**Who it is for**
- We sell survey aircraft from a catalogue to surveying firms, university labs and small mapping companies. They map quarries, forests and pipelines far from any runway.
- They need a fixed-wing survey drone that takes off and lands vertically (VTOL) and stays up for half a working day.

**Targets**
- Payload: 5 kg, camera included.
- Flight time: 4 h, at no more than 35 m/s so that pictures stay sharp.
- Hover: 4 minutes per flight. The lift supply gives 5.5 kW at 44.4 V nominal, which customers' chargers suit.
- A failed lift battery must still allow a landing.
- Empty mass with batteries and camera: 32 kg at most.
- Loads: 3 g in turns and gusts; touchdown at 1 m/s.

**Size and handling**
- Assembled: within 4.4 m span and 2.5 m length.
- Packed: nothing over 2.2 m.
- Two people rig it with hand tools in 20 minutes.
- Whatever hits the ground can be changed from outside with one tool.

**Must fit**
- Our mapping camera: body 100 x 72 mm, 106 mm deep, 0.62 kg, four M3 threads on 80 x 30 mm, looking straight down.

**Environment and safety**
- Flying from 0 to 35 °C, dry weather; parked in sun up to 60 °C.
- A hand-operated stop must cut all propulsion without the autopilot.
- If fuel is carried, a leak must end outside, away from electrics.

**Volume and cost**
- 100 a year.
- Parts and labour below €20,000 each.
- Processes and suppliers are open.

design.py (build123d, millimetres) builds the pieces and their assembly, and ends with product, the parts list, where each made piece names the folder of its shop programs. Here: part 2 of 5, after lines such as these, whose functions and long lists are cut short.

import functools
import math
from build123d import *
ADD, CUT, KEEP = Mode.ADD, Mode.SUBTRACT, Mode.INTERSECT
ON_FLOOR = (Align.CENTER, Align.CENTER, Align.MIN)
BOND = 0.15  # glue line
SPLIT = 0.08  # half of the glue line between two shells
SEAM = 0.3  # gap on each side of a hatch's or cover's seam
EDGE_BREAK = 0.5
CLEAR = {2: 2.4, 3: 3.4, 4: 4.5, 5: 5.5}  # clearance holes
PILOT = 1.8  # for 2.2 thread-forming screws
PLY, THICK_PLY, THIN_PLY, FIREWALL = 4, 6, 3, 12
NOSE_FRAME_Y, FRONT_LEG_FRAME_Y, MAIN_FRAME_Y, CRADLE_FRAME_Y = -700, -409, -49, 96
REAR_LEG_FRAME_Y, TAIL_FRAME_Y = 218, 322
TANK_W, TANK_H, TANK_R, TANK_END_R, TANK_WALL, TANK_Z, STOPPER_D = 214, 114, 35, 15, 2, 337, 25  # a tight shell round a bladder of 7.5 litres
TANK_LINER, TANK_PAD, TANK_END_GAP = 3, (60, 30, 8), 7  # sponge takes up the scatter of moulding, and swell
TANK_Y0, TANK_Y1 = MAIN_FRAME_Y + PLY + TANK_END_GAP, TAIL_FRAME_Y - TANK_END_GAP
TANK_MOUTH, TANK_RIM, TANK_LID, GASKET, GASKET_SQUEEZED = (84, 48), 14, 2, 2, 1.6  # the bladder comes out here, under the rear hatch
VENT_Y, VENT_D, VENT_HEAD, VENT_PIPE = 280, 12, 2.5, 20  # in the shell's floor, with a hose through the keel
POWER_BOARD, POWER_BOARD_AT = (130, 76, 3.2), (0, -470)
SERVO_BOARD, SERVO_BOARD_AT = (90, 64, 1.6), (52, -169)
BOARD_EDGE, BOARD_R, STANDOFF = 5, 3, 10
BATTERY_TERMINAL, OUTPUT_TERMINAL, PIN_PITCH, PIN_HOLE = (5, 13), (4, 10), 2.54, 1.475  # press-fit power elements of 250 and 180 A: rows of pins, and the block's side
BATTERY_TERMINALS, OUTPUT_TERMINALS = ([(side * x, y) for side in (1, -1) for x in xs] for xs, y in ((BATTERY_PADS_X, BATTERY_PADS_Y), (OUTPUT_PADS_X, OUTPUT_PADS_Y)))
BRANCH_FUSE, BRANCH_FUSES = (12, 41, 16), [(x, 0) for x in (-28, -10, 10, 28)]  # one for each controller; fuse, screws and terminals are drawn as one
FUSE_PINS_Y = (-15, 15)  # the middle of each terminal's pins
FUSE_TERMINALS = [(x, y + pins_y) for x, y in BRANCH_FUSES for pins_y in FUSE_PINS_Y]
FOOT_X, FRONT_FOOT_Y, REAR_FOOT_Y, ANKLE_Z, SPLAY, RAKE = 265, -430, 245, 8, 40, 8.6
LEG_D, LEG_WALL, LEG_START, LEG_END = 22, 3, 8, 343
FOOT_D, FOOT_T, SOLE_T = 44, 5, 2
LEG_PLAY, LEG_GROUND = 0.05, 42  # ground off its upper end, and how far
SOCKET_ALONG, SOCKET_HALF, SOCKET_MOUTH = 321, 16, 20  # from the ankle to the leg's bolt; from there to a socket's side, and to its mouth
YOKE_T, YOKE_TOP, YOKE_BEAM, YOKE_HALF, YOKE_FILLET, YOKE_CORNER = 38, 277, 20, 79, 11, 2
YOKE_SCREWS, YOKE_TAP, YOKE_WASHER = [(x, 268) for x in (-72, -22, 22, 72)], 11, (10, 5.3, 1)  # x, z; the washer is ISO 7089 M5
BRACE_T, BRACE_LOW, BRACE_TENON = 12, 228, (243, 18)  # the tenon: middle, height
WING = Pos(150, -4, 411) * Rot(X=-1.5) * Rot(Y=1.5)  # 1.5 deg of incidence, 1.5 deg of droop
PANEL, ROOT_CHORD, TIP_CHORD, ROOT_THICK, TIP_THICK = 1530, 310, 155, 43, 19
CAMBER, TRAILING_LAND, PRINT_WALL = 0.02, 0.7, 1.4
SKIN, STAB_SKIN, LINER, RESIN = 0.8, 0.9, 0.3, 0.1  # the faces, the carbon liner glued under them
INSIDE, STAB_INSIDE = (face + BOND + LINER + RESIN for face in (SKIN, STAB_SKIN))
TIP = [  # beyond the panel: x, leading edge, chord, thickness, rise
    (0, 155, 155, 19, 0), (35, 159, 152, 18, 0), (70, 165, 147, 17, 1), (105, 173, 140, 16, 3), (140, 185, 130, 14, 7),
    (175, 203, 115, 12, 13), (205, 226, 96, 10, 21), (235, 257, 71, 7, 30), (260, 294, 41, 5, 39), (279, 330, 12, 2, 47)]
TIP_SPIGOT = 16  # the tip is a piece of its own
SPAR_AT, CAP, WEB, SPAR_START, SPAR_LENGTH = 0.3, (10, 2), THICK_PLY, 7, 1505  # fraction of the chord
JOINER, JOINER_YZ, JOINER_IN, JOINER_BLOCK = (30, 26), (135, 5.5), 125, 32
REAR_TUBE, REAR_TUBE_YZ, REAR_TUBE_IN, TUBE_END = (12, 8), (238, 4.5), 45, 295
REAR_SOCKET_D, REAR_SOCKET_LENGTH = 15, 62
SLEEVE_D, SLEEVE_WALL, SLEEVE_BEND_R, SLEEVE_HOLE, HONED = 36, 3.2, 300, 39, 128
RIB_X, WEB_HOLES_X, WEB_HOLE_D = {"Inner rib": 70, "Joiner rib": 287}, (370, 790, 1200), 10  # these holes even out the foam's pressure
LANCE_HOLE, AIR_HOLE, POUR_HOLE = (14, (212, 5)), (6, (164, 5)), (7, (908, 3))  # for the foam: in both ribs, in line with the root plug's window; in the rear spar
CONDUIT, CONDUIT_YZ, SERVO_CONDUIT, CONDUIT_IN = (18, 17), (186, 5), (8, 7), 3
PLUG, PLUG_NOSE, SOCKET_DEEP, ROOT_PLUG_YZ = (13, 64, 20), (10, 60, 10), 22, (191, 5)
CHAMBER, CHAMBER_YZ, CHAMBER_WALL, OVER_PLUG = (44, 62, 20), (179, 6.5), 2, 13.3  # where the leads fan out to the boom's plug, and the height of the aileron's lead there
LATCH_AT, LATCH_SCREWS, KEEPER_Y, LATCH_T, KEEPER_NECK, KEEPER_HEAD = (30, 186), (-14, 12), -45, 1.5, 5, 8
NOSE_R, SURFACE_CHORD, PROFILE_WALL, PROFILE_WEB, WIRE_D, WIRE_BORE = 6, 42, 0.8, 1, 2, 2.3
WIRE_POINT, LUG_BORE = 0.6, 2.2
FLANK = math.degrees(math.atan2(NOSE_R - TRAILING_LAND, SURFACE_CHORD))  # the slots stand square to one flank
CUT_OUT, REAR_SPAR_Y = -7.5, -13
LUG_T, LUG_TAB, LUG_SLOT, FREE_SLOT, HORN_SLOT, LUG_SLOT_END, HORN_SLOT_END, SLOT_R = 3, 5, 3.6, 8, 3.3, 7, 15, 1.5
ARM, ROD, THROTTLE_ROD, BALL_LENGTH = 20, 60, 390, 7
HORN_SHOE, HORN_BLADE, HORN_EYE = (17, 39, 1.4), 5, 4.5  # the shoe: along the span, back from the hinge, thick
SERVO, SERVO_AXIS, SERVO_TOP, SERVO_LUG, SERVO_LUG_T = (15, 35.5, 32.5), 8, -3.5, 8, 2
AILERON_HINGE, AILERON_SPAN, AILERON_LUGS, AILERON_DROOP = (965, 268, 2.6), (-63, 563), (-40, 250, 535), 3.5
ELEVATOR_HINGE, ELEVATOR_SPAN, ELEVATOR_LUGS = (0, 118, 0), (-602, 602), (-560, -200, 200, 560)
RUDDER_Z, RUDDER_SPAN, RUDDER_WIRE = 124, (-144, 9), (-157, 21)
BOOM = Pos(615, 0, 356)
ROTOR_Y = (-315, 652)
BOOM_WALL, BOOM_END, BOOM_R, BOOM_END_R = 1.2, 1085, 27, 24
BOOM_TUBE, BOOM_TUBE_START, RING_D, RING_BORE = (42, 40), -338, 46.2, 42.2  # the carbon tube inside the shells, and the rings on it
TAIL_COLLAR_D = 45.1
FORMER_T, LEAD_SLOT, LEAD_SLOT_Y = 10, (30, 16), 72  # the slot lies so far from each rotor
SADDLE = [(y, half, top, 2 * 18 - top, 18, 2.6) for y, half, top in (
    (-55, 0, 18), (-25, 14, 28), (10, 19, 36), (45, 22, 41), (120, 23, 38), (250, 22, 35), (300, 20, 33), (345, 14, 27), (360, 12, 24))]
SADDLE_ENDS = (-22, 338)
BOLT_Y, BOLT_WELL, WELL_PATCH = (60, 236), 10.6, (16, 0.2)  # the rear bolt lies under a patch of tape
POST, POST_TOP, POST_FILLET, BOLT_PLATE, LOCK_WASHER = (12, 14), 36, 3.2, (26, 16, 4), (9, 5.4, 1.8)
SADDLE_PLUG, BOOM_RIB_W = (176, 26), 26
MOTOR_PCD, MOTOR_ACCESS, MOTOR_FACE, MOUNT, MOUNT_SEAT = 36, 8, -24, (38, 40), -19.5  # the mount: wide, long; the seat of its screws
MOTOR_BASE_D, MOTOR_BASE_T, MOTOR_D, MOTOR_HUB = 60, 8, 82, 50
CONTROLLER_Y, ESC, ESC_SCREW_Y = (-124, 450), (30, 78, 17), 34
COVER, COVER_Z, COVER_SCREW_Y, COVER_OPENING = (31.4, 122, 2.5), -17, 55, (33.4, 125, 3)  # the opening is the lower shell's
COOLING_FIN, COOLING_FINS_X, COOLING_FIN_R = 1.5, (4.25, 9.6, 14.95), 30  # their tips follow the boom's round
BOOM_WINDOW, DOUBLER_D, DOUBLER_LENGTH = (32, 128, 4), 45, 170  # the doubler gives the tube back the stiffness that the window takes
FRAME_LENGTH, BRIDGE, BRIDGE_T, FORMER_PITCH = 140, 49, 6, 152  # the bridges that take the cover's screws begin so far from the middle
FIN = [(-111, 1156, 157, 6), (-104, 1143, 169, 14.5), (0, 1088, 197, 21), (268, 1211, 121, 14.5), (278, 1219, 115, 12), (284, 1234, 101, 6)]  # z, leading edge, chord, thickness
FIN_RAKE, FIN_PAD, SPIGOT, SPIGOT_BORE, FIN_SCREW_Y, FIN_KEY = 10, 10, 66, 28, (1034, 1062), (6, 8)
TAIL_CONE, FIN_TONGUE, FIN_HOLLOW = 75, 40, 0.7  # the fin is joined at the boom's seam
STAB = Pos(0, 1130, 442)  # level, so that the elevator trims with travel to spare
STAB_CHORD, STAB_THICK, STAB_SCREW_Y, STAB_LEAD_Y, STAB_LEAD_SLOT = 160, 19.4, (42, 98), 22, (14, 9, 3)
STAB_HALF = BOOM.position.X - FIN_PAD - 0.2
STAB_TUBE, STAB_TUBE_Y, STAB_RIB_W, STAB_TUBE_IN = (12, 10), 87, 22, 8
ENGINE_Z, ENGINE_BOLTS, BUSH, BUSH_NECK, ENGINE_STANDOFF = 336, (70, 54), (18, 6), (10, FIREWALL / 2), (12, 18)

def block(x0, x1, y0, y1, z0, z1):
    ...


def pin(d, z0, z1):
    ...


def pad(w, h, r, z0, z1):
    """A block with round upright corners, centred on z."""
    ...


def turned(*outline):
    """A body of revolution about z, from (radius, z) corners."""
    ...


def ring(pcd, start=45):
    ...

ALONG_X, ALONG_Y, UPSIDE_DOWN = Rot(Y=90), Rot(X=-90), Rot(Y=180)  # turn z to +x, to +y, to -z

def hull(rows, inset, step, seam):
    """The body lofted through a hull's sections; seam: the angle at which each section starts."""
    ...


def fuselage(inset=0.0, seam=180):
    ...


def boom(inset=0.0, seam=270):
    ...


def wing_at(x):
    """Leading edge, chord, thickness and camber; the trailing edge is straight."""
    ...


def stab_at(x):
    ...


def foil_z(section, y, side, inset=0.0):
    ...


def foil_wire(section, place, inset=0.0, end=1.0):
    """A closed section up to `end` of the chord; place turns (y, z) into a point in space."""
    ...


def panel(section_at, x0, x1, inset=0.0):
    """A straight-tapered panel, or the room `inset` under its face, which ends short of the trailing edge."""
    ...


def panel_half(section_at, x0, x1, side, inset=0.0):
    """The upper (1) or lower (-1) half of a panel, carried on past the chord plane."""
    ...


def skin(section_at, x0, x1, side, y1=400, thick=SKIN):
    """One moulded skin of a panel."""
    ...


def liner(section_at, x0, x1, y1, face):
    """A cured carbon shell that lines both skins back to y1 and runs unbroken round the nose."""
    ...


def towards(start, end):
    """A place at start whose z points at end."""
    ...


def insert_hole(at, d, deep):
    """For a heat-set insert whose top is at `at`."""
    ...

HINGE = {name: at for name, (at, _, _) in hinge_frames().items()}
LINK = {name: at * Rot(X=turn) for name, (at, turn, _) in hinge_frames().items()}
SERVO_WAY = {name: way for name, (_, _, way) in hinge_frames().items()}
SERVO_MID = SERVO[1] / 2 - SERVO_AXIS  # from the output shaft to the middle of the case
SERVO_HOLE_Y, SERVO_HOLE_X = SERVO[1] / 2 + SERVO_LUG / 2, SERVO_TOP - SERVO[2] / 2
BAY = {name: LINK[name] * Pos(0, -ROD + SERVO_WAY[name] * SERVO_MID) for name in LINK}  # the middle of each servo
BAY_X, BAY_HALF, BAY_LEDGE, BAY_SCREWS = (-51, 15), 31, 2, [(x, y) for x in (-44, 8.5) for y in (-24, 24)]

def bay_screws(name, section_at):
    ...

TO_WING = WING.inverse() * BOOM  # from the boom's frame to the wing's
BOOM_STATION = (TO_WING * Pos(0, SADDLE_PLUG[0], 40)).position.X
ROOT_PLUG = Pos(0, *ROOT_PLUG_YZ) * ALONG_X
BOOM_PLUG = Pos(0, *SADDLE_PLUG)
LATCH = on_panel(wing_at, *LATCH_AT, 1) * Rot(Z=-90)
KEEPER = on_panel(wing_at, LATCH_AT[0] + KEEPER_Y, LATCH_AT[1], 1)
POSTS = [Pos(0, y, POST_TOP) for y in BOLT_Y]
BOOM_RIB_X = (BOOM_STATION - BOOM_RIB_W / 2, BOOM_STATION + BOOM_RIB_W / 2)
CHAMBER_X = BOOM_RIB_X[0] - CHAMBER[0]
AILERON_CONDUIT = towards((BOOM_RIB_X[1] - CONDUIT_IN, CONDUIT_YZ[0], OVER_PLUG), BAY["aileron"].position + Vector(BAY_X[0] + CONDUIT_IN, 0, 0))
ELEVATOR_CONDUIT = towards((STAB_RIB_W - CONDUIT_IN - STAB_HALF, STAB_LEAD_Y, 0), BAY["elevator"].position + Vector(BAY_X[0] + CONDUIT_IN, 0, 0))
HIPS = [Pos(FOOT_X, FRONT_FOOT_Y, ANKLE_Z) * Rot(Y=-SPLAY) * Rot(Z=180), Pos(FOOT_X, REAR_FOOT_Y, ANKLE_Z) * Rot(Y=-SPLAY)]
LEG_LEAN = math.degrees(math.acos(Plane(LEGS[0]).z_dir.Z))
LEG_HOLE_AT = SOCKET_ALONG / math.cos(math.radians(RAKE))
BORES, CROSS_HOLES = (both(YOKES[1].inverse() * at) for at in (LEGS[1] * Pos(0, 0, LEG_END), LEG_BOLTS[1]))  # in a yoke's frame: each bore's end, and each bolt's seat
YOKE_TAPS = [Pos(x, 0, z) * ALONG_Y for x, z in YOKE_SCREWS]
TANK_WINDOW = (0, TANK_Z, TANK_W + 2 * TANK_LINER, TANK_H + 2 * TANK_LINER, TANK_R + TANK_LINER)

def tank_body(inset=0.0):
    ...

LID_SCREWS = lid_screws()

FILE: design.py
MOUTH = Pos(0, TANK_Y1 - TANK_Y0) * ALONG_Y  # in the tank's frame, as is the vent
TANK_VENT = Pos(0, VENT_Y - TANK_Y0, -TANK_H / 2) * UPSIDE_DOWN


def mouth_openings():
    with BuildSketch() as sketch:
        SlotOverall(*TANK_MOUTH)
        with Locations(*LID_SCREWS):
            Circle(CLEAR[4] / 2)
    return sketch.sketch


def make_fuel_tank():
    """Walls the bladder off from the electrics: what leaks from it runs out under the belly.."""
    with BuildPart() as part:
        add(tank_body())
        add(tank_body(TANK_WALL), mode=CUT)
        extrude(MOUTH * mouth_openings(), amount=-2 * TANK_WALL, mode=CUT)
        with Locations(TANK_VENT):
            Hole(VENT_D / 2, 10)
    return part.part


def make_tank_gasket():
    with BuildPart() as part:
        with BuildSketch():
            SlotOverall(*(size + 2 * TANK_RIM for size in TANK_MOUTH))
            add(mouth_openings(), mode=CUT)
        extrude(amount=GASKET)
    return part.part


def make_tank_lid():
    with BuildPart() as part:
        with BuildSketch():
            SlotOverall(*(size + 2 * TANK_RIM for size in TANK_MOUTH))
            Circle(STOPPER_D / 2, mode=CUT)
            with Locations(*LID_SCREWS):
                Circle(CLEAR[4] / 2, mode=CUT)
        extrude(amount=TANK_LID)
    return part.part


def make_tank_liner():
    """A strip of sponge in a frame's window, drawn squeezed."""
    with BuildPart() as part:
        with BuildSketch(Plane.XZ):
            RectangleRounded(*TANK_WINDOW[2:])
            RectangleRounded(TANK_W, TANK_H, TANK_R, mode=CUT)
        extrude(amount=-THICK_PLY)
    return part.part


def make_tank_pad():
    return pad(*TANK_PAD[:2], 4, 0, TANK_PAD[2])


def board(size):
    with BuildPart() as part:
        with BuildSketch():
            RectangleRounded(*size[:2], BOARD_R)
            with GridLocations(size[0] - 2 * BOARD_EDGE, size[1] - 2 * BOARD_EDGE, 2, 2):
                Circle(1.6, mode=CUT)
        extrude(amount=size[2])
    return part.part


def make_power_board():
    with BuildPart() as part:
        add(board(POWER_BOARD))
        with BuildSketch():
            for places, (rows, _) in ((BATTERY_TERMINALS, BATTERY_TERMINAL), (OUTPUT_TERMINALS + FUSE_TERMINALS, OUTPUT_TERMINAL)):
                with Locations(*places), GridLocations(PIN_PITCH, PIN_PITCH, rows, rows):
                    Circle(PIN_HOLE / 2)
        extrude(amount=POWER_BOARD[2], mode=CUT)
    return part.part


def make_branch_fuse():
    """Its terminals' pins are pressed into the power board, whose upper face is z = 0."""
    rows, _ = OUTPUT_TERMINAL
    with BuildPart() as part:
        add(case(BRANCH_FUSE))
        with BuildSketch():
            with Locations(*[(0, y) for y in FUSE_PINS_Y]), GridLocations(PIN_PITCH, PIN_PITCH, rows, rows):
                Circle(PIN_HOLE / 2)
        extrude(amount=-POWER_BOARD[2])
    return part.part


def make_servo_board():
    return board(SERVO_BOARD)


def sleeve_path():
    """The joiner sleeve's corner and the vector from there to its port end: it is bent to the wings' droop."""
    end, way = (WING * Pos(-0.5, *JOINER_YZ)).position, Plane(WING).x_dir
    corner = end - way * (end.X / way.X)
    return corner, end - corner


def make_joiner_sleeve():
    _, arm = sleeve_path()
    start = Vector(-arm.X, arm.Y, arm.Z)
    with BuildPart() as part:
        with BuildLine():
            FilletPolyline(start, (0, 0, 0), arm, radius=SLEEVE_BEND_R)
        with BuildSketch(Plane(start, z_dir=-start)):
            Circle(SLEEVE_D / 2)
            Circle(SLEEVE_D / 2 - SLEEVE_WALL, mode=CUT)
        sweep()
        add([towards(end, -end)[0] * pin(JOINER[0], -1, HONED) for end in (start, arm)], mode=CUT)
    return part.part


def make_rear_socket():
    bore = REAR_TUBE[0] / 2
    return turned((bore, 0), (REAR_SOCKET_D / 2, 0), (REAR_SOCKET_D / 2, REAR_SOCKET_LENGTH), (bore + EDGE_BREAK, REAR_SOCKET_LENGTH), (bore, REAR_SOCKET_LENGTH - EDGE_BREAK))


@functools.cache
def make_port_root_fairing():
    with BuildPart() as part:
        add(panel(wing_at, -75, -0.2))
        add(WING.inverse() * fuselage(-BOND), mode=CUT)
        add(Pos(0, *JOINER_YZ) * ALONG_X * pin(SLEEVE_D + 2 * BOND, -80, 1), mode=CUT)
        add(Pos(0, *REAR_TUBE_YZ) * ALONG_X * pin(REAR_SOCKET_D + 2 * BOND, -80, 1), mode=CUT)
        add(panel(wing_at, -80, -3, 3) & block(-90, 0, -20, JOINER_YZ[0] - SLEEVE_D / 2 - 5, -40, 40), mode=CUT)
        add(ROOT_PLUG * pad(PLUG[0] + 2 * BOND, PLUG[1] + 2 * BOND, 2, -80, 1), mode=CUT)
        add(insert_hole(KEEPER, 4, 9), mode=CUT)
    return part.part


def make_starboard_root_fairing():
    return mirror(make_port_root_fairing(), Plane.YZ)


# ======== Legs

LEG_HOLE, LEG_HOLE_D = Pos(0, 0, LEG_HOLE_AT) * ALONG_X, 5.1


def leg_end():
    """The ground end that slides into a yoke, as (radius, z)."""
    r = (LEG_D - LEG_PLAY) / 2
    return [(r, LEG_END - LEG_GROUND), (r, LEG_END - 1), (r - 0.4, LEG_END)]


def make_leg():
    """It gives way before its yoke does, and is changed from outside by one bolt."""
    r, bore = LEG_D / 2, LEG_D / 2 - LEG_WALL
    with BuildPart() as part:
        add(turned((bore, LEG_START), (r, LEG_START), (r, LEG_END - LEG_GROUND), *leg_end(), (bore, LEG_END)))
        add(LEG_HOLE * pin(LEG_HOLE_D, -LEG_D, LEG_D), mode=CUT)
    return part.part


def make_foot():
    along = Pos(0, 0, ANKLE_Z) * Rot(X=LEG_LEAN)
    with BuildPart() as part:
        add(along * turned((0, -14), (LEG_D / 2 + 4, -14), (LEG_D / 2 + 1.4, 24), (0, 24)))
        split(bisect_by=Plane.XY.offset(SOLE_T + 1))
        add(turned((0, SOLE_T), (FOOT_D / 2, SOLE_T), (FOOT_D / 2, SOLE_T + 3), (FOOT_D / 2 - 2, SOLE_T + FOOT_T), (0, SOLE_T + FOOT_T)))
        add(along * pin(LEG_D + 2 * BOND, LEG_START - 0.1, 40), mode=CUT)
    return part.part


def make_sole():
    with BuildPart() as part:
        Cylinder(FOOT_D / 2 - 1, SOLE_T, align=ON_FLOOR)
    return part.part


DRILL_POINT = LEG_D / 2 * math.tan(math.radians(31))  # the leg stops on the rim of this cone
BOLT_TAP = 12  # beyond the bore


def yoke_outline():
    """(x, z): a beam with a socket at each end."""
    inner, outer = [(HIPS[1] * Pos(s * SOCKET_HALF, 0, SOCKET_ALONG - SOCKET_MOUTH)).position for s in (-1, 1)]
    under = YOKE_TOP - YOKE_BEAM
    half = [(inner.X - (under - inner.Z) * math.tan(math.radians(SPLAY)), under), (inner.X, inner.Z), (outer.X, outer.Z), (YOKE_HALF, YOKE_TOP)]
    with BuildSketch() as sketch:
        Polygon(*half, *[(-x, z) for x, z in reversed(half)], align=None)
        corners = sketch.vertices().sort_by(lambda v: abs(v.X))
        fillet(corners[2:], YOKE_CORNER)
        fillet(sketch.vertices().sort_by(lambda v: abs(v.X))[:2], YOKE_FILLET)
    return sketch.sketch


def make_leg_yoke():
    """Takes a pair of legs, so that their moments meet in solid metal and only their thrust goes into the frame."""
    r, far = LEG_D / 2, SOCKET_HALF + LEG_D / 2
    with BuildPart() as part:
        extrude(Plane.XZ * yoke_outline(), amount=YOKE_T, dir=(0, -1, 0))
        add([at * turned((0, -2 * LEG_GROUND), (r, -2 * LEG_GROUND), (r, 0), (0, DRILL_POINT)) for at in BORES], mode=CUT)
        with Locations(*CROSS_HOLES):
            CounterBoreHole(2.5, CLEAR[5] / 2, SOCKET_HALF, far + BOLT_TAP + 10)
        with Locations(*YOKE_TAPS):
            Hole(2.5, YOKE_TAP + 3)
    return part.part


def make_leg_brace():
    """A keel under the rear yoke, tenoned into two frames: it takes the twist from the legs' rake.."""
    (middle, height), y0, y1 = BRACE_TENON, CRADLE_FRAME_Y + THICK_PLY + BOND, REAR_LEG_FRAME_Y - BOND
    step, under = y1 - YOKE_T, YOKE_TOP - YOKE_BEAM - BOND
    with BuildPart() as part:
        with BuildSketch(Plane.YZ):
            Polygon((y0, BRACE_LOW), (y1, BRACE_LOW), (y1, under), (step, under), (step, YOKE_TOP - 1), (y0, under), align=None)
            with Locations((CRADLE_FRAME_Y, middle)):
                Rectangle(REAR_LEG_FRAME_Y + THICK_PLY - CRADLE_FRAME_Y, height, align=(Align.MIN, Align.CENTER))
        extrude(amount=BRACE_T / 2, both=True)
    return part.part


# ======== Wing

AILERON_CUT = (AILERON_HINGE[0] + AILERON_SPAN[0] - 2, AILERON_HINGE[1] + CUT_OUT, 3)  # where it starts in x and y, and its corner's radius
WING_REAR_SPAR_Y = AILERON_HINGE[1] + REAR_SPAR_Y
BAY_R, WINDOW_R = 4, 3


def aileron_cut_out():
    x, y, r = AILERON_CUT
    return Pos(x + 400, y + 50) * pad(800, 100, r, -40, 40)


def bay_window(name, grow):
    """The servo cover's outline, as a block through the lower skin."""
    middle = (BAY[name] * Pos(sum(BAY_X) / 2, 0, -8)).position
    return Pos(middle.X, middle.Y) * pad(BAY_X[1] - BAY_X[0] - 2 * (BAY_LEDGE - grow), 2 * (BAY_HALF - BAY_LEDGE + grow), BAY_R + grow, -30, 0)


def upper_skin_holes():
    return [*[(TO_WING * at, BOLT_WELL, 9, 27) for at in POSTS], *[(LATCH * Pos(0, y), CLEAR[3], -4, 3) for y in LATCH_SCREWS]]


def lower_skin_windows():
    """For the aileron's servo, the boom's plug and its two posts, as blocks through the lower skin."""
    sizes = [(PLUG[0] + 3, PLUG[1] + 3, WINDOW_R), *[(POST[0] + 4, POST[1] + 4, WINDOW_R)] * 2]
    middles = [(TO_WING * Pos(0, y, SADDLE_PLUG[1])).position for y in (SADDLE_PLUG[0], *BOLT_Y)]
    return [bay_window("aileron", 0), *[Pos(p.X, p.Y) * pad(*size, -30, 0) for p, size in zip(middles, sizes)]]


@functools.cache
def make_port_upper_skin():
    with BuildPart() as part:
        add(skin(wing_at, 0, PANEL, 1))
        add(aileron_cut_out(), mode=CUT)
        add([at * pin(d, z0, z1) for at, d, z0, z1 in upper_skin_holes()], mode=CUT)
    return part.part


@functools.cache
def make_port_lower_skin():
    with BuildPart() as part:
        add(skin(wing_at, 0, PANEL, -1))
        add([aileron_cut_out(), *lower_skin_windows()], mode=CUT)
    return part.part


@functools.cache
def make_port_wing_liner():
    """With its fibres at 45 deg it is the torsion box that the boom hangs on."""
    with BuildPart() as part:
        add(liner(wing_at, 0, PANEL, WING_REAR_SPAR_Y + THIN_PLY, SKIN))
        add([*lower_skin_windows(), *[at * pin(d, z0, z1) for at, d, z0, z1 in upper_skin_holes()]], mode=CUT)
    return part.part


def make_starboard_wing_liner():
    return mirror(make_port_wing_liner(), Plane.YZ)


def make_starboard_upper_skin():
    return mirror(make_port_upper_skin(), Plane.YZ)


def make_starboard_lower_skin():
    return mirror(make_port_lower_skin(), Plane.YZ)


def spar_y(x):
    edge, chord, *_ = wing_at(x)
    return edge + SPAR_AT * chord


def cap_z(x, side):
    """The outer face of a spar cap."""
    return side * min(side * foil_z(wing_at(x), spar_y(x) + d, side, INSIDE) for d in (-CAP[0] / 2, CAP[0] / 2))


SPAR_SWEEP = math.atan2(spar_y(PANEL) - spar_y(0), PANEL)
SPAR_END = SPAR_START + SPAR_LENGTH * math.cos(SPAR_SWEEP)
MAIN_SPAR = Pos(SPAR_START, spar_y(SPAR_START)) * Rot(Z=math.degrees(SPAR_SWEEP) - 90)
CAPS = [MAIN_SPAR * Pos(0, 0, cap_z(SPAR_START, s) - s * CAP[1] / 2) * Rot(X=math.degrees(math.atan2(cap_z(SPAR_END, s) - cap_z(SPAR_START, s), SPAR_LENGTH))) for s in (1, -1)]
WEB_HOLES = [(x, (cap_z(x, 1) + cap_z(x, -1)) / 2) for x in WEB_HOLES_X]


def make_main_spar():
    (low0, top0), (low1, top1) = [[cap_z(x, s) - s * (CAP[1] + 0.1) for s in (-1, 1)] for x in (SPAR_START, SPAR_END)]
    with BuildPart() as part:
        with BuildSketch(Plane.YZ):
            Polygon((0, low0), (SPAR_LENGTH, low1), (SPAR_LENGTH, top1), (0, top0), align=None)
            with Locations(*WEB_HOLES):
                Circle(WEB_HOLE_D / 2, mode=CUT)
        extrude(amount=WEB / 2, both=True)
    return part.part


def rear_spar(stations, section_at, inside, y, slots, *holes):
    """The spar before a hinge: y along the span, with a slot for each lug at (span, height).."""
    edges = [[(x, side * min(side * foil_z(section_at(x), y + d, side, inside) for d in (0, THIN_PLY))) for x in stations] for side in (-1, 1)]
    with BuildPart() as part:
        with BuildSketch(Plane.YZ):
            Polygon(*edges[0], *edges[1][::-1], align=None)
            with Locations(*slots):
                Rectangle(LUG_T + 0.2, LUG_TAB + 0.2, mode=CUT)
            for d, at in holes:
                with Locations(at):
                    Circle(d / 2, mode=CUT)
        extrude(amount=THIN_PLY / 2, both=True)
    return part.part


def make_rear_spar():
    x0, x1 = THICK_PLY + BOND, PANEL - BOND
    return rear_spar([x0 + (x1 - x0) * k / 12 for k in range(13)], wing_at, INSIDE, WING_REAR_SPAR_Y, [(AILERON_HINGE[0] + x, AILERON_HINGE[2]) for x in AILERON_LUGS], POUR_HOLE)


def rib_outline(x, thick):
    """The section that fits under the skins over the rib's whole thickness, as (y, z)."""
    return Face(foil_wire(wing_at(x + thick / 2), lambda y, z: (y, z, 0), INSIDE, 0.93))


def tube_holes(*tubes):
    """Each tube: its diameter and its (y, z)."""
    with BuildSketch() as sketch:
        for d, at in tubes:
            with Locations(at):
                Circle(d / 2 + 0.1)
    return sketch.sketch


def make_root_rib():
    with BuildPart() as part:
        with BuildSketch(Plane.YZ):
            add(rib_outline(THICK_PLY / 2, THICK_PLY))
            add(tube_holes((JOINER[0], JOINER_YZ), (REAR_TUBE[0], REAR_TUBE_YZ)), mode=CUT)
            with Locations(ROOT_PLUG_YZ):
                RectangleRounded(PLUG[1] + 2 * BOND, PLUG[0] + 2 * BOND, 2, mode=CUT)
            with Locations((62, 4)):
                SlotOverall(56, 20, mode=CUT)
        extrude(amount=THICK_PLY / 2, both=True)
    return part.part


def between_spars(x, thick):
    """What a rib may fill: from the main spar's web to the rear spar, clear of the caps."""
    web = spar_y(x + thick / 2)
    with BuildSketch() as sketch:
        add(rib_outline(x, thick))
        with Locations((web + WEB / 2 + BOND, 0)):
            Rectangle(WING_REAR_SPAR_Y - web - WEB / 2 - 2 * BOND, 100, align=(Align.MIN, Align.CENTER), mode=KEEP)
        for side in (-1, 1):
            with Locations((web, cap_z(x + thick / 2, side))):
                Rectangle(CAP[0] + 0.6, 2 * CAP[1] + 0.6, mode=CUT)
    return sketch.sketch


def rib(name, *more):
    with BuildPart() as part:
        with BuildSketch(Plane.YZ):
            add(between_spars(RIB_X[name], PLY))
            add(tube_holes((JOINER[0], JOINER_YZ), (CONDUIT[0], CONDUIT_YZ), LANCE_HOLE, AIR_HOLE, *more), mode=CUT)
        extrude(amount=PLY / 2, both=True)
    return part.part


def make_inner_rib():
    return rib("Inner rib", (REAR_TUBE[0], REAR_TUBE_YZ))


def make_joiner_rib():
    return rib("Joiner rib")


def post_seat(k):
    """Room for a boom's post, which is led in by a chamfer, for the plate that it is bolted to, and for the bolt."""
    w, l = (size + 2 * BOND for size in POST)
    with BuildPart() as part:
        Box(w, l, 12, align=(Align.CENTER, Align.CENTER, Align.MAX))
        with BuildSketch(Plane.XY.offset(-3)):
            Rectangle(w, l)
        extrude(amount=-6, taper=-10)
        Box(BOOM_RIB_W + 4, BOLT_PLATE[1] + 2 * BOND, BOLT_PLATE[2] + BOND, align=ON_FLOOR)
        Cylinder(BOLT_WELL / 2, 30, align=ON_FLOOR)
    return TO_WING * POSTS[k] * part.part


def make_bolt_plate():  # the boom's bolt clamps it to the post, metal on metal
    with BuildPart() as part:
        with BuildSketch():
            RectangleRounded(*BOLT_PLATE[:2], 1)
            Circle(CLEAR[5] / 2, mode=CUT)
        extrude(amount=BOLT_PLATE[2])
    return part.part


def against_spar(x, width, way):
    """The wing's inside from x outward, before (1) or behind (-1) the main spar; it is glued to the web, between the caps."""
    half = CAP[0] / 2 + BOND
    with BuildPart() as part:
        add(panel(wing_at, x, x + width, INSIDE))
        add(MAIN_SPAR * block(*sorted((-way * 300, way * (WEB / 2 + BOND))), -50, PANEL, -40, 40), mode=CUT)
        add([cap * block(-half, half, -50, PANEL, *sorted((side * 10, -side * (CAP[1] / 2 + BOND)))) for cap, side in zip(CAPS, (1, -1))], mode=CUT)
    return part.part


def joiner_block(x):
    """Passes the spar's bending moment into the joiner tube."""
    with BuildPart() as part:
        add(against_spar(x, JOINER_BLOCK, -1))
        add(block(0, PANEL, JOINER_YZ[0] + JOINER[0] / 2 + 4, 400, -40, 40), mode=CUT)
        with Locations(Pos(x + JOINER_BLOCK, *JOINER_YZ) * ALONG_X):
            Hole(JOINER[0] / 2 + 0.1, JOINER_BLOCK)
    return part.part


@functools.cache
def make_port_root_block():
    return joiner_block(THICK_PLY + BOND)


@functools.cache
def make_port_joiner_block():
    return joiner_block(RIB_X["Joiner rib"] - PLY / 2 - BOND - JOINER_BLOCK)


@functools.cache
def make_port_nose_block():  # takes the boom's front bolt
    with BuildPart() as part:
        add(against_spar(BOOM_RIB_X[0], BOOM_RIB_W, 1))
        add(post_seat(0), mode=CUT)
    return part.part


def round_chamber(gap=0.0):
    """The outside of the boom rib's lead chamber, as a block through the wing."""
    half = CHAMBER[1] / 2 + CHAMBER_WALL + gap
    return block(CHAMBER_X - gap, BOOM_STATION, CHAMBER_YZ[0] - half, CHAMBER_YZ[0] + half, -40, 40)


@functools.cache
def make_port_boom_rib():  # takes the boom's rear bolt, its plug and both conduits, and keeps the foam from the leads
    with BuildPart() as part:
        add(against_spar(CHAMBER_X, CHAMBER[0] + BOOM_RIB_W, -1))
        add(block(BOOM_RIB_X[0], PANEL, 0, WING_REAR_SPAR_Y - BOND, -40, 40) + round_chamber(), mode=KEEP)
        add(TO_WING * BOOM_PLUG * pad(PLUG[0] + 2 * BOND, PLUG[1] + 2 * BOND, 2, -5, PLUG[2] + BOND), mode=CUT)
        add(Pos(CHAMBER_X, *CHAMBER_YZ) * ALONG_X * pad(CHAMBER[2], CHAMBER[1], 7, CONDUIT_IN + CHAMBER_WALL, BOOM_STATION - CHAMBER_X - 4), mode=CUT)
        with Locations(Pos(CHAMBER_X, *CONDUIT_YZ) * Rot(Y=-90)):
            CounterBoreHole(CONDUIT[1] / 2 - 0.5, CONDUIT[0] / 2 + BOND, CONDUIT_IN + BOND, 8)
        add([conduit_seat(AILERON_CONDUIT, BOND), AILERON_CONDUIT[0] * pin(SERVO_CONDUIT[1], -BOOM_RIB_W / 2 - 4, 1), post_seat(1)], mode=CUT)
    return part.part


def conduit_seat(conduit, gap):
    at, length = conduit
    return at * pin(SERVO_CONDUIT[0] + 2 * gap, -gap, length + gap)


@functools.cache
def make_port_latch_block():
    with BuildPart() as part:
        add(panel(wing_at, THICK_PLY + BOND, LATCH_AT[0] + 20, INSIDE))
        add(block(0, 100, LATCH_AT[1] - 9, LATCH_AT[1] + 9, ROOT_PLUG_YZ[1] + PLUG[0] / 2 + 2, 40), mode=KEEP)
        add([insert_hole(LATCH * Pos(0, y, -INSIDE - 0.1), 3, 12) for y in LATCH_SCREWS], mode=CUT)
    return part.part


def servo_pocket(name):
    """Room for a servo that goes in from the horn's side, with its arm, lugs, screws and lead."""
    thick, long, tall = SERVO
    with BuildPart() as part:
        add(block(SERVO_TOP - tall - 1, 3.5, -long / 2 - 0.4, long / 2 + 0.4, -30, thick / 2 + (0.2 if name == "rudder" else 20)))
        add(Pos(0, -SERVO_WAY[name] * SERVO_MID) * block(-2.5, 3.5, -12.5, 12.5, -30, -3))
        add(block(SERVO_HOLE_X - 5, SERVO_HOLE_X + 5, -long / 2 - SERVO_LUG - 0.5, long / 2 + SERVO_LUG + 0.5, -30, SERVO_LUG_T / 2))
        add([Pos(SERVO_HOLE_X, s * SERVO_HOLE_Y) * pin(PILOT, 0, 6.3) for s in (-1, 1)])
        add(Pos(0, 0, 1.5 if name == "rudder" else 0) * ALONG_X * pin(7, BAY_X[0] - 4, SERVO_TOP - tall))
    return BAY[name] * part.part

def servo_frame(name, section_at, inside, conduit):
    middle = BAY[name].position
    with BuildPart() as part:
        add(panel(section_at, middle.X + BAY_X[0], middle.X + BAY_X[1], inside))
        add(block(-2000, 2000, middle.Y - BAY_HALF, middle.Y + BAY_HALF, -40, 40), mode=KEEP)
        add([servo_pocket(name), conduit_seat(conduit, BOND)], mode=CUT)
        add([at * pin(PILOT, -8, 1) for at in bay_screws(name, section_at)], mode=CUT)
    return part.part


def servo_cover(name, section_at, inside):
    middle = BAY[name].position
    with BuildPart() as part:
        add(skin(section_at, middle.X + BAY_X[0], middle.X + BAY_X[1], -1, thick=inside - BOND))
        add(bay_window(name, -SEAM), mode=KEEP)
        add(LINK[name] * Pos(0, -ROD) * pad(5, 24, 2, -30, 0), mode=CUT)
        add([at * pin(CLEAR[2], -3, 1) for at in bay_screws(name, section_at)], mode=CUT)
    return part.part


@functools.cache
def make_port_servo_frame():
    return servo_frame("aileron", wing_at, INSIDE, AILERON_CONDUIT)


@functools.cache
def make_port_servo_cover():
    return servo_cover("aileron", wing_at, INSIDE)


@functools.cache
def make_port_wing_tip():
    def body(rows, inset, end):
        return Solid.make_loft([foil_wire((edge, chord, thick, CAMBER), lambda y, z: (PANEL + BOND + x, y, z + rise), inset, end) for x, edge, chord, thick, rise in rows])

    before_spar = block(0, 2000, 0, WING_REAR_SPAR_Y - 1, -40, 40)
    with BuildPart() as part:
        add(body(TIP, 0, 1))
        add(body([(2, *TIP[0][1:]), *TIP[1:6]], PRINT_WALL, 0.8), mode=CUT)
        add(panel(lambda x: wing_at(PANEL), PANEL - TIP_SPIGOT, PANEL + 1, INSIDE) & before_spar)
        add(Pos(PANEL, spar_y(PANEL) + 10, 3) * ALONG_X * pad(11, 66, 5, -TIP_SPIGOT - 1, 5), mode=CUT)
    return part.part


def round_servo(name, conduit, lugs):
    """What the foam leaves free for a servo's frame, its conduit and the tabs of the hinge lugs."""
    middle = BAY[name].position
    return [Pos(middle.X, middle.Y) * block(BAY_X[0] - BOND, BAY_X[1] + BOND, -BAY_HALF - BOND, BAY_HALF + BOND, -40, 40), conduit_seat(conduit, RESIN),
            *[HINGE[name] * Pos(x, REAR_SPAR_Y) * pad(LUG_T + 1, 7, 1, -LUG_TAB / 2 - BOND, LUG_TAB / 2 + BOND) for x in lugs]]


def wing_core(x0, x1):
    """Foam from the nose to the rear spar, which keeps the skins from buckling."""
    half = CAP[0] / 2 + BOND
    with BuildPart() as web:
        add(block(-WEB / 2 - BOND, WEB / 2 + BOND, -50, PANEL, -40, 40))
        add([Pos(0, *at) * ALONG_X * pin(WEB_HOLE_D - 2 * BOND, -WEB, WEB) for at in WEB_HOLES], mode=CUT)
    with BuildPart() as part:
        add(panel(wing_at, x0, x1, INSIDE))
        add([block(0, PANEL, WING_REAR_SPAR_Y - BOND, 400, -40, 40), MAIN_SPAR * web.part], mode=CUT)
        add([cap * block(-half, half, -50, PANEL, *sorted((side * 10, -side * (CAP[1] / 2 + BOND)))) for cap, side in zip(CAPS, (1, -1))], mode=CUT)
    return part.part


@functools.cache
def port_inner_core():
    """Poured with the root up, by a lance that is drawn back bay by bay: before the spar through the root rib's slot, behind it through
    the plug's window and both ribs. The air leaves upward, round the lance and by the ribs' air holes."""
    def behind_spar(x0, x1, y1=400):
        return block(x0 - BOND, x1 + BOND, 0, y1, -40, 40) & (MAIN_SPAR * block(-400, 0, -100, PANEL, -50, 50))

    inner, outer = RIB_X.values()
    with BuildPart() as part:
        add(wing_core(THICK_PLY + BOND, BOOM_RIB_X[0] - BOND))
        add(behind_spar(0, inner + PLY / 2), mode=CUT)
        add(behind_spar(outer - PLY / 2 - BOND - JOINER_BLOCK, outer, JOINER_YZ[0] + JOINER[0] / 2 + 4 + BOND), mode=CUT)
        add(behind_spar(outer - PLY / 2, outer + PLY / 2) - Pos(outer, *LANCE_HOLE[1]) * ALONG_X * pin(LANCE_HOLE[0], -PLY, PLY), mode=CUT)
        add(round_chamber(BOND), mode=CUT)
        add([Pos(0, *at) * ALONG_X * pin(d + 2 * RESIN, 0, end + BOND) for d, at, end in (
            (JOINER[0], JOINER_YZ, TUBE_END), (REAR_TUBE[0], REAR_TUBE_YZ, inner + PLY), (CONDUIT[0], CONDUIT_YZ, BOOM_STATION))], mode=CUT)
    return part.part


@functools.cache
def port_outer_core():
    """Poured with the open tip up, by a lance on each side of the spar; inboard of the servo, through the rear spar's hole."""
    with BuildPart() as part:
        add(wing_core(BOOM_RIB_X[1] + BOND, PANEL - TIP_SPIGOT - BOND))
        add(round_servo("aileron", AILERON_CONDUIT, AILERON_LUGS), mode=CUT)
    return part.part


@functools.cache
def port_trailing_core():
    with BuildPart() as part:
        add(panel(wing_at, THICK_PLY + BOND, AILERON_CUT[0] - 2, SKIN + RESIN))
        add(block(0, PANEL, -10, WING_REAR_SPAR_Y + THIN_PLY + BOND, -40, 40), mode=CUT)
    return part.part


def make_starboard_root_block():
    return mirror(make_port_root_block(), Plane.YZ)


def make_starboard_joiner_block():
    return mirror(make_port_joiner_block(), Plane.YZ)


def make_starboard_nose_block():
    return mirror(make_port_nose_block(), Plane.YZ)


def make_starboard_boom_rib():
    return mirror(make_port_boom_rib(), Plane.YZ)


def make_starboard_latch_block():
    return mirror(make_port_latch_block(), Plane.YZ)


def make_starboard_servo_frame():
    return mirror(make_port_servo_frame(), Plane.YZ)


def make_starboard_servo_cover():
    return mirror(make_port_servo_cover(), Plane.YZ)


def make_starboard_wing_tip():
    return mirror(make_port_wing_tip(), Plane.YZ)



def surface_profile():
    """x across its thickness, y aft from the hinge."""
    def drop(inset):
        r, tail = NOSE_R - inset, SURFACE_CHORD - inset * 9
        with BuildSketch() as sketch:
            with BuildLine():
                ThreePointArc((-r, 0), (0, -r), (r, 0))
                Polyline((r, 0), (TRAILING_LAND, tail), (-TRAILING_LAND, tail), (-r, 0))
            make_face()
        return sketch.sketch

    with BuildSketch() as cells:
        add(drop(PROFILE_WALL))
        Rectangle(4 * NOSE_R, PROFILE_WEB, mode=CUT)
        Circle(WIRE_BORE / 2 + PROFILE_WEB, mode=CUT)
        Circle(WIRE_BORE / 2)
    outer, hollow = drop(0), cells.sketch
    with BuildSketch() as sketch:
        add(outer)
        add(hollow, mode=CUT)
    return sketch.sketch


def surface_slots(lugs):
    """Place along the hinge, width and depth of each slot. The lug next to the horn locates the surface; the others let it grow with heat."""
    return [(0, HORN_SLOT, HORN_SLOT_END), *[(z, LUG_SLOT if z == min(lugs, key=abs) else FREE_SLOT, LUG_SLOT_END) for z in lugs]]


def control_surface(span, lugs):
    with BuildPart() as part:
        extrude(Pos(0, 0, span[0]) * surface_profile(), amount=span[1] - span[0], dir=(0, 0, 1))
        with BuildSketch(Plane.YZ.rotated((0, 0, -FLANK))):
            for z, width, depth in surface_slots(lugs):
                with Locations((0, z)):
                    RectangleRounded(2 * depth, width, SLOT_R)
        extrude(amount=2 * NOSE_R, both=True, mode=CUT)
    return part.part


def make_aileron():
    return control_surface(AILERON_SPAN, AILERON_LUGS)


def make_elevator():
    return control_surface(ELEVATOR_SPAN, ELEVATOR_LUGS)


def make_rudder():
    return control_surface(RUDDER_SPAN, ())


def hinge_wire(span):  # pointed, so that it finds the lugs
    with BuildPart() as part:
        with BuildSketch(Plane.XY.offset(span[0])):
            Circle(WIRE_D / 2)
        extrude(amount=span[1] - span[0])
        chamfer(part.edges().filter_by(GeomType.CIRCLE), WIRE_POINT)
    return part.part


def make_aileron_wire():
    return hinge_wire(AILERON_SPAN)


def make_elevator_wire():
    return hinge_wire(ELEVATOR_SPAN)


def make_rudder_wire():
    return hinge_wire(RUDDER_WIRE)


def make_hinge_lug():  # nylon, so that the wire runs dry in it
    shoulder, r = REAR_SPAR_Y + THIN_PLY + 0.1, 4
    with BuildPart() as part:
        with BuildSketch(Plane.YZ):
            with BuildLine():
                Polyline((0, r), (shoulder, r), (shoulder, LUG_TAB / 2), (REAR_SPAR_Y - 3, LUG_TAB / 2), (REAR_SPAR_Y - 3, -LUG_TAB / 2), (shoulder, -LUG_TAB / 2), (shoulder, -r), (0, -r))
                ThreePointArc((0, -r), (r, 0), (0, r))
            make_face()
            Circle(LUG_BORE / 2, mode=CUT)
        extrude(amount=LUG_T / 2, both=True)
        chamfer(part.edges().filter_by(GeomType.CIRCLE).sort_by(SortBy.RADIUS)[:2], EDGE_BREAK)
    return part.part


def make_control_horn():
    """Its shoe is glued on the surface's flank, back to the solid trailing edge, and the hinge wire runs through its tongue."""
    def flank(y, under=0.0):
        return y, y * math.tan(math.radians(FLANK)) - NOSE_R - BOND - under

    (wide, long, thick), r, tail, neck = HORN_SHOE, NOSE_R - 0.5, HORN_SLOT_END - 2, HORN_EYE - ARM
    with BuildPart() as part:
        with BuildSketch(Plane.YZ):  # tongue and eye
            Circle(r)
            Polygon((0, r), flank(0, 1), flank(tail, 1), (tail, 3.5), align=None)
            SlotCenterPoint((0, -ARM + 2), (0, -ARM), 2 * HORN_EYE)
            Circle(WIRE_BORE / 2, mode=CUT)
            with Locations((0, -ARM)):
                Circle(1.6, mode=CUT)
        extrude(amount=LUG_T / 2, both=True)
        with BuildSketch(Plane.YZ):  # shoe
            Polygon(flank(0), flank(0, thick), flank(long, thick), flank(long), align=None)
        extrude(amount=wide / 2, both=True)
        with BuildSketch(Plane.YZ):  # blade
            Polygon(flank(0, 1), (-HORN_EYE, neck + 3), (-HORN_EYE, neck), (2 * HORN_EYE, neck), flank(long - 2, thick), flank(long - 2, 1), align=None)
        extrude(amount=HORN_BLADE / 2, both=True)
    return part.part


# ======== Booms

def boom_shell(side, seam):
    with BuildPart() as part:
        add(boom(0, seam))
        add(block(-80, 80, -500, BOOM_END, *sorted((side * SPLIT, side * 60))), mode=KEEP)
        add(boom(BOOM_WALL, seam), mode=CUT)
        extrude(boom_openings(side), amount=60, both=True, mode=CUT)
    return part.part


def boom_openings(side):
    with BuildSketch() as sketch:
        if side > 0:
            with Locations(*[(0, y) for y in ROTOR_Y]):
                with Locations(Pos(), *ring(MOTOR_PCD)):
                    Circle(MOTOR_ACCESS / 2)
            with Locations(*[(0, y) for y in BOLT_Y]):
                RectangleRounded(POST[0] + 6, POST[1] + 4, 3)
            with Locations((0, SADDLE_PLUG[0])):
                RectangleRounded(PLUG[0] + 2, PLUG[1] + 2, 3)
        else:
            with Locations(*[(0, y) for y in ROTOR_Y]):
                Circle(MOTOR_BASE_D / 2 + 1)
            with Locations(*[(0, y) for y in CONTROLLER_Y]):
                RectangleRounded(*COVER_OPENING)
            with Locations(*[(0, y) for y in FIN_SCREW_Y]):
                Circle(CLEAR[4] / 2)
            add(key_slot())
    return sketch.sketch


def key_slot():
    with BuildSketch() as sketch:
        with Locations((0, BOOM_END)):
            SlotOverall(2 * FIN_KEY[1] + FIN_KEY[0], FIN_KEY[0] + 0.3, rotation=90)
    return sketch.sketch


def fin_fixings():
    """The key's slot and the screws' holes, as bodies through the underside of the boom's end."""
    return [Solid.extrude(key_slot().face(), (0, 0, -BOOM_R)), *[Pos(0, y) * pin(CLEAR[4], -BOOM_R, 0) for y in FIN_SCREW_Y]]


def boom_tube():
    """Carries both rotors and the tail."""
    with BuildPart() as part:
        add(Pos(0, BOOM_TUBE_START) * ALONG_Y * tube(BOOM_TUBE, BOOM_END - BOOM_TUBE_START))
        add([Pos(0, y) * at * pin(MOTOR_ACCESS, -BOOM_R, BOOM_R) for y in ROTOR_Y for at in ring(MOTOR_PCD)], mode=CUT)
        add([Pos(0, y - way * LEAD_SLOT_Y) * ALONG_X * pad(LEAD_SLOT[1], LEAD_SLOT[0], 7, 0, BOOM_R) for y, way in zip(ROTOR_Y, (-1, 1))], mode=CUT)
        add([BOOM_PLUG * pad(PLUG[0] + 2, PLUG[1] + 2, 3, -20, 0), *fin_fixings()], mode=CUT)
        add([Pos(0, y) * pad(*BOOM_WINDOW, -BOOM_R, 0) for y in CONTROLLER_Y], mode=CUT)
    return part.part


def boom_doubler():  # glued over the tube at a controller's window
    with BuildPart() as part:
        add(Pos(0, -DOUBLER_LENGTH / 2) * ALONG_Y * tube((DOUBLER_D, RING_BORE), DOUBLER_LENGTH))
        add(pad(*BOOM_WINDOW, -BOOM_R, 0), mode=CUT)
    return part.part


def make_upper_boom_shell():
    return boom_shell(1, 90)


def make_lower_boom_shell():
    return boom_shell(-1, 180)


@functools.cache
def make_port_saddle():
    with BuildPart() as part:
        add(hull(SADDLE, 0, 18, 270))
        add(block(-40, 40, *SADDLE_ENDS, 14, 60), mode=KEEP)
        add(boom(-BOND), mode=CUT)
        add(TO_WING.inverse() * panel_half(wing_at, BOOM_STATION - 60, BOOM_STATION + 60, -1, -0.05), mode=CUT)
        add([at * block(-POST[0] / 2 - 0.3, POST[0] / 2 + 0.3, -POST[1] / 2 - BOND, POST[1] / 2 + BOND, -20, 20) for at in POSTS], mode=CUT)
        add(BOOM_PLUG * pad(PLUG[0] + 2 * BOND, PLUG[1] + 2 * BOND, 2, -30, 30), mode=CUT)
    return part.part


def make_starboard_saddle():
    return mirror(make_port_saddle(), Plane.YZ)


def post_outline():
    with BuildSketch() as sketch:
        Circle(RING_D / 2)
        Rectangle(POST[0], POST_TOP, align=(Align.CENTER, Align.MIN))
        fillet([v for v in sketch.vertices() if RING_D / 4 < v.Y < RING_D / 2], POST_FILLET)
        chamfer(sketch.vertices().group_by(Axis.Y)[-1], 1)
    return sketch.sketch


def make_saddle_post():
    """A ring on the boom's tube, whose tapped post stands in the wing and locates the boom."""
    with BuildPart() as part:
        with BuildSketch(Plane.XZ):
            add(post_outline())
            Circle(RING_BORE / 2, mode=CUT)
        extrude(amount=POST[1] / 2, both=True)
        with Locations((0, 0, POST_TOP)):
            Hole(2.5, POST_TOP)
    return part.part


def mount_outline():
    r, corner = RING_D / 2, Vector(MOUNT[0] / 2, MOTOR_FACE)
    touch = math.atan2(corner.Y, corner.X) + math.acos(r / corner.length)
    x, z = r * math.cos(touch), r * math.sin(touch)
    with BuildSketch() as sketch:
        with BuildLine():
            ThreePointArc((x, z), (0, r), (-x, z))
            Polyline((-x, z), (-corner.X, corner.Y), corner, (x, z))
        make_face()
    return sketch.sketch


def make_motor_mount():
    """A ring on the boom's tube with a foot for the motor."""
    with BuildPart() as part:
        with BuildSketch(Plane.XZ):
            add(mount_outline())
            Circle(RING_BORE / 2, mode=CUT)
        extrude(amount=MOUNT[1] / 2, both=True)
        with Locations(*[Pos(0, 0, RING_D / 2) * at for at in ring(MOTOR_PCD)]):
            CounterBoreHole(CLEAR[4] / 2, MOTOR_ACCESS / 2, RING_D / 2 - MOUNT_SEAT, RING_D + 5)
    return part.part


FORMER = (2 * (BOOM_R - BOOM_WALL - BOND), DOUBLER_D + 2 * BOND)


def make_boom_former():  # holds the shells on a doubler
    return tube(FORMER, FORMER_T)


def make_tail_collar():  # hoops the tube where the fin plugs in
    with BuildPart() as part:
        add(Pos(0, BOOM_END - SPIGOT) * ALONG_Y * tube((TAIL_COLLAR_D, BOOM_TUBE[0] + 2 * BOND), SPIGOT))
        add(fin_fixings(), mode=CUT)
    return part.part


def make_engine_standoff():
    """Tapped through: it is bolted to the firewall on the bench, and takes the engine's screw from behind."""
    with BuildPart() as part:
        with BuildSketch():
            RegularPolygon(ENGINE_STANDOFF[0] / 2, 6, major_radius=False)
            Circle(2.5, mode=CUT)
        extrude(amount=ENGINE_STANDOFF[1])
    return part.part


ESC_SCREWS, COVER_HOLES = ([Pos(0, s * y) * UPSIDE_DOWN for s in (-1, 1)] for y in (ESC_SCREW_Y, COVER_SCREW_Y))


def make_controller_frame():
    """Shuts the gap between doubler and shell round a window, and bridges its ends for the cover's screws."""
    (wide, long, r), top = BOOM_WINDOW, COVER_Z + BRIDGE_T
    along = Pos(0, -FRAME_LENGTH / 2) * ALONG_Y
    with BuildPart() as part:
        add(along * pin(FORMER[0], 0, FRAME_LENGTH))
        add(block(-BOOM_R, BOOM_R, -FRAME_LENGTH, FRAME_LENGTH, top, BOOM_R), mode=CUT)
        add(along * pin(FORMER[1], 0, FRAME_LENGTH) - pad(wide - 2 * BOND, long - 2 * BOND, r, -BOOM_R, 0), mode=CUT)
        add([block(-wide / 2, wide / 2, -half, half, -BOOM_R, z) for half, z in ((BRIDGE, 0), (COVER[1] / 2 + SEAM, COVER_Z))], mode=CUT)
        add([insert_hole(Pos(0, 0, COVER_Z) * at, 3, BRIDGE_T) for at in COVER_HOLES], mode=CUT)
    return part.part


def cover_profile():
    """y = 0 is the face that the controller lies on, and the fins point to -y."""
    with BuildSketch() as sketch:
        Rectangle(COVER[0], COVER[2], align=(Align.CENTER, Align.MAX))
        for x in COOLING_FINS_X:
            with Locations((x, 0), (-x, 0)):
                Rectangle(COOLING_FIN, round(math.sqrt(COOLING_FIN_R ** 2 - x ** 2) + COVER_Z, 1), align=(Align.CENTER, Align.MAX))
    return sketch.sketch


def make_controller_cover():  # the controller's heat sink, with paste between them
    with BuildPart() as part:
        with BuildSketch(Plane.XZ):
            add(cover_profile())
        extrude(amount=COVER[1] / 2, both=True)
        add([at * pin(CLEAR[3], -1, COVER[2] + 1) for at in (*ESC_SCREWS, *COVER_HOLES)], mode=CUT)
    return part.part


# ======== Tail

STAB_ON_FIN = BOOM.inverse() * STAB * Pos(BOOM.position.X, 0)  # the stabiliser's frame, moved out to the fin's middle plane
STAB_SCREW_SEAT = 5
FIN_SCREWS = [Pos(0, y, -BOOM_END_R) * UPSIDE_DOWN for y in FIN_SCREW_Y]
SPIGOT_R = BOOM_TUBE[1] / 2 - 0.1
FIN_INSERT, FIN_WAY = Pos(0, 0, SPIGOT_R - BOOM_END_R - 0.3), Rot(X=-20)


def fin_section(z):
    low, high = next(pair for pair in zip(FIN, FIN[1:]) if z <= pair[1][0])
    return [a + (b - a) * (z - low[0]) / (high[0] - low[0]) for a, b in zip(low, high)]


def fin_body(heights, inset=0.0, end=1.0):
    return Solid.make_loft([foil_wire((edge, chord, thick, 0), lambda y, x: (x, y, z), inset, end) for z, edge, chord, thick in map(fin_section, heights)], ruled=True)


def tail_cone(grow=0.0):
    """The boom's end, with the spigot that goes into the boom."""
    r, spigot, end = BOOM_END_R + grow, SPIGOT_R, BOOM_END + TAIL_CONE + grow
    with BuildPart() as part:
        with BuildSketch(Plane.XY):
            with BuildLine():
                Polyline((0, end), (0, BOOM_END - SPIGOT), (spigot - 1, BOOM_END - SPIGOT), (spigot, BOOM_END - SPIGOT + 1), (spigot, BOOM_END + 0.2), (r, BOOM_END + 0.2))
                Spline((r, BOOM_END + 0.2), (r - 5, BOOM_END + 40), (4 + grow, end), tangents=((0, 1), (-1, 1.3)))
                Line((4 + grow, end), (0, end))
            make_face()
        revolve(axis=Axis.Y)
    return Rot(Y=40) * part.part


def make_fin_root():
    """Tail cone and lower fin, with a hollow tongue that the fin is glued on."""
    with BuildPart() as part:
        add(fin_body([row[0] for row in FIN[:3]]))
        add(tail_cone())
        add(fin_body((0, FIN_TONGUE), PRINT_WALL + BOND, FIN_HOLLOW - 0.01))
        add(block(-FIN_KEY[0] / 2, FIN_KEY[0] / 2, BOOM_END - FIN_KEY[1] + 0.5, BOOM_END + 1, -BOOM_END_R + 0.3, -SPIGOT_R + 2))
        add(fin_body((FIN[1][0], -3), PRINT_WALL, FIN_HOLLOW), mode=CUT)
        add(Pos(0, FIN[2][1] + 60) * FIN_WAY * pad(8, 84, 3.5, -22, FIN_TONGUE + 25), mode=CUT)
        add(Pos(0, BOOM_END, 2.5) * ALONG_Y * pin(SPIGOT_BORE, -SPIGOT - 1, 10), mode=CUT)
        add(Pos(0, BOOM_END) * ALONG_Y * turned((0, 4), (BOOM_END_R - 3, 4), (BOOM_END_R - 7, 38), (7, 60), (0, 60)), mode=CUT)
        add([insert_hole(at * FIN_INSERT, 4, 12) for at in FIN_SCREWS], mode=CUT)
    return part.part


def lead_slot(x0, x1):
    """The elevator's plug lies in it, half in the stabiliser and half in the fin."""
    long, high, r = STAB_LEAD_SLOT
    return Pos(0, STAB_LEAD_Y) * ALONG_X * pad(high, long, r, x0, x1)


@functools.cache
def make_port_fin():
    with BuildPart() as room:
        add(fin_body((0, FIN[3][0]), PRINT_WALL, FIN_HOLLOW))
        add(STAB_ON_FIN * block(-20, 20, STAB_SCREW_Y[0] - 8, STAB_CHORD, -7, 7), mode=CUT)
        add(BAY["rudder"] * block(SERVO_TOP - SERVO[2] - 3, 5.5, -SERVO_HOLE_Y - 7, 60, -20, 20), mode=CUT)
        add(HINGE["rudder"] * block(-200, RUDDER_WIRE[1] + 3, CUT_OUT - 2, 60, -20, 20), mode=CUT)
    with BuildPart() as part:
        add(fin_body([BOND, *(row[0] for row in FIN[3:])]))
        add(STAB_ON_FIN * panel(stab_at, -FIN_PAD, -1))
        add(room.part, mode=CUT)
        add(tail_cone(BOND), mode=CUT)
        add(HINGE["rudder"] * block(RUDDER_SPAN[0] - 0.5, RUDDER_SPAN[1] + 0.5, CUT_OUT, 80, -20, 20), mode=CUT)
        add(HINGE["rudder"] * ALONG_X * pin(WIRE_BORE, RUDDER_WIRE[0] - 10, RUDDER_WIRE[1] + 0.5), mode=CUT)
        add(servo_pocket("rudder"), mode=CUT)
        with Locations(*[STAB_ON_FIN * Pos(STAB_SCREW_SEAT + 8, y) * ALONG_X for y in STAB_SCREW_Y]):
            CounterBoreHole(CLEAR[4] / 2, 4.1, 8, 30)
        add(STAB_ON_FIN * lead_slot(-FIN_PAD - 1, 0), mode=CUT)
    return part.part


def make_starboard_fin():
    return mirror(make_port_fin(), Plane.YZ)


STAB_CUT_Y, STAB_REAR_SPAR_Y = ELEVATOR_HINGE[1] + CUT_OUT, ELEVATOR_HINGE[1] + REAR_SPAR_Y


def make_upper_stabiliser_skin():
    return skin(stab_at, -STAB_HALF, STAB_HALF, 1, STAB_CUT_Y, STAB_SKIN)


def make_lower_stabiliser_skin():
    with BuildPart() as part:
        add(skin(stab_at, -STAB_HALF, STAB_HALF, -1, STAB_CUT_Y, STAB_SKIN))
        add(bay_window("elevator", 0), mode=CUT)
    return part.part


def make_stabiliser_liner():
    """With its fibres along the span it is the stabiliser's flanges."""
    with BuildPart() as part:
        add(liner(stab_at, -STAB_HALF, STAB_HALF, STAB_REAR_SPAR_Y + THIN_PLY, STAB_SKIN))
        add(bay_window("elevator", 0), mode=CUT)
    return part.part


def stabiliser_core():
    """Poured foam, which bonds the tube to both skins over the whole span."""
    half = STAB_HALF - STAB_RIB_W - BOND
    with BuildPart() as part:
        add(panel(stab_at, -half, half, STAB_INSIDE))
        add([block(-STAB_HALF, STAB_HALF, STAB_REAR_SPAR_Y - BOND, 400, -40, 40), Pos(0, STAB_TUBE_Y) * ALONG_X * pin(STAB_TUBE[0] + 2 * RESIN, -STAB_HALF, STAB_HALF)], mode=CUT)
        add(round_servo("elevator", ELEVATOR_CONDUIT, ELEVATOR_LUGS), mode=CUT)
    return part.part


def make_stabiliser_spar():
    half = STAB_HALF - STAB_RIB_W - BOND
    return rear_spar([-half, half], stab_at, STAB_INSIDE, STAB_REAR_SPAR_Y, [(x, 0) for x in ELEVATOR_LUGS])


def make_stabiliser_rib():  # its outer face is x = 0
    with BuildPart() as part:
        add(panel(stab_at, -STAB_RIB_W, 0, STAB_INSIDE))
        add(block(-50, 10, STAB_CUT_Y, 200, -20, 20), mode=CUT)
        add([insert_hole(Pos(0, y) * ALONG_X, 4, 12) for y in STAB_SCREW_Y], mode=CUT)
        with BuildSketch(Plane.YZ.offset(-STAB_RIB_W)):
            with Locations((STAB_TUBE_Y, 0)):
                Circle(STAB_TUBE[0] / 2 + 0.1)
        extrude(amount=STAB_TUBE_IN, mode=CUT)
        with BuildSketch(Plane.YZ):
            with Locations((STAB_LEAD_Y, 0)):
                Circle(SERVO_CONDUIT[0] / 2 + 0.3)
            with Locations((63, 0)):
                SlotOverall(28, 12)
        extrude(amount=-STAB_RIB_W, mode=CUT)
        add(lead_slot(CONDUIT_IN - STAB_RIB_W, 1), mode=CUT)
    return part.part


def make_elevator_servo_frame():
    return servo_frame("elevator", stab_at, STAB_INSIDE, ELEVATOR_CONDUIT)


def make_elevator_servo_cover():
    return servo_cover("elevator", stab_at, STAB_INSIDE)


# ======== Bought units

def make_motor_stator():
    """Base, bearing tube and wound stator; z = 0 is the mounting face."""
    with BuildPart() as part:
        add(turned((9, 0), (MOTOR_BASE_D / 2, 0), (MOTOR_BASE_D / 2, MOTOR_BASE_T), (13, MOTOR_BASE_T), (13, 13), (25, 13), (25, 26), (13, 26), (13, 31), (6.03, 31), (6.03, 5), (9, 5)))
        with BuildSketch(Plane.XY.offset(12)):
            with PolarLocations(29.5, 18):
                Rectangle(13, 6.5)
        extrude(amount=15)
        with Locations(*[at * UPSIDE_DOWN for at in ring(MOTOR_PCD)]):
            Hole(2, MOTOR_BASE_T)
    return part.part
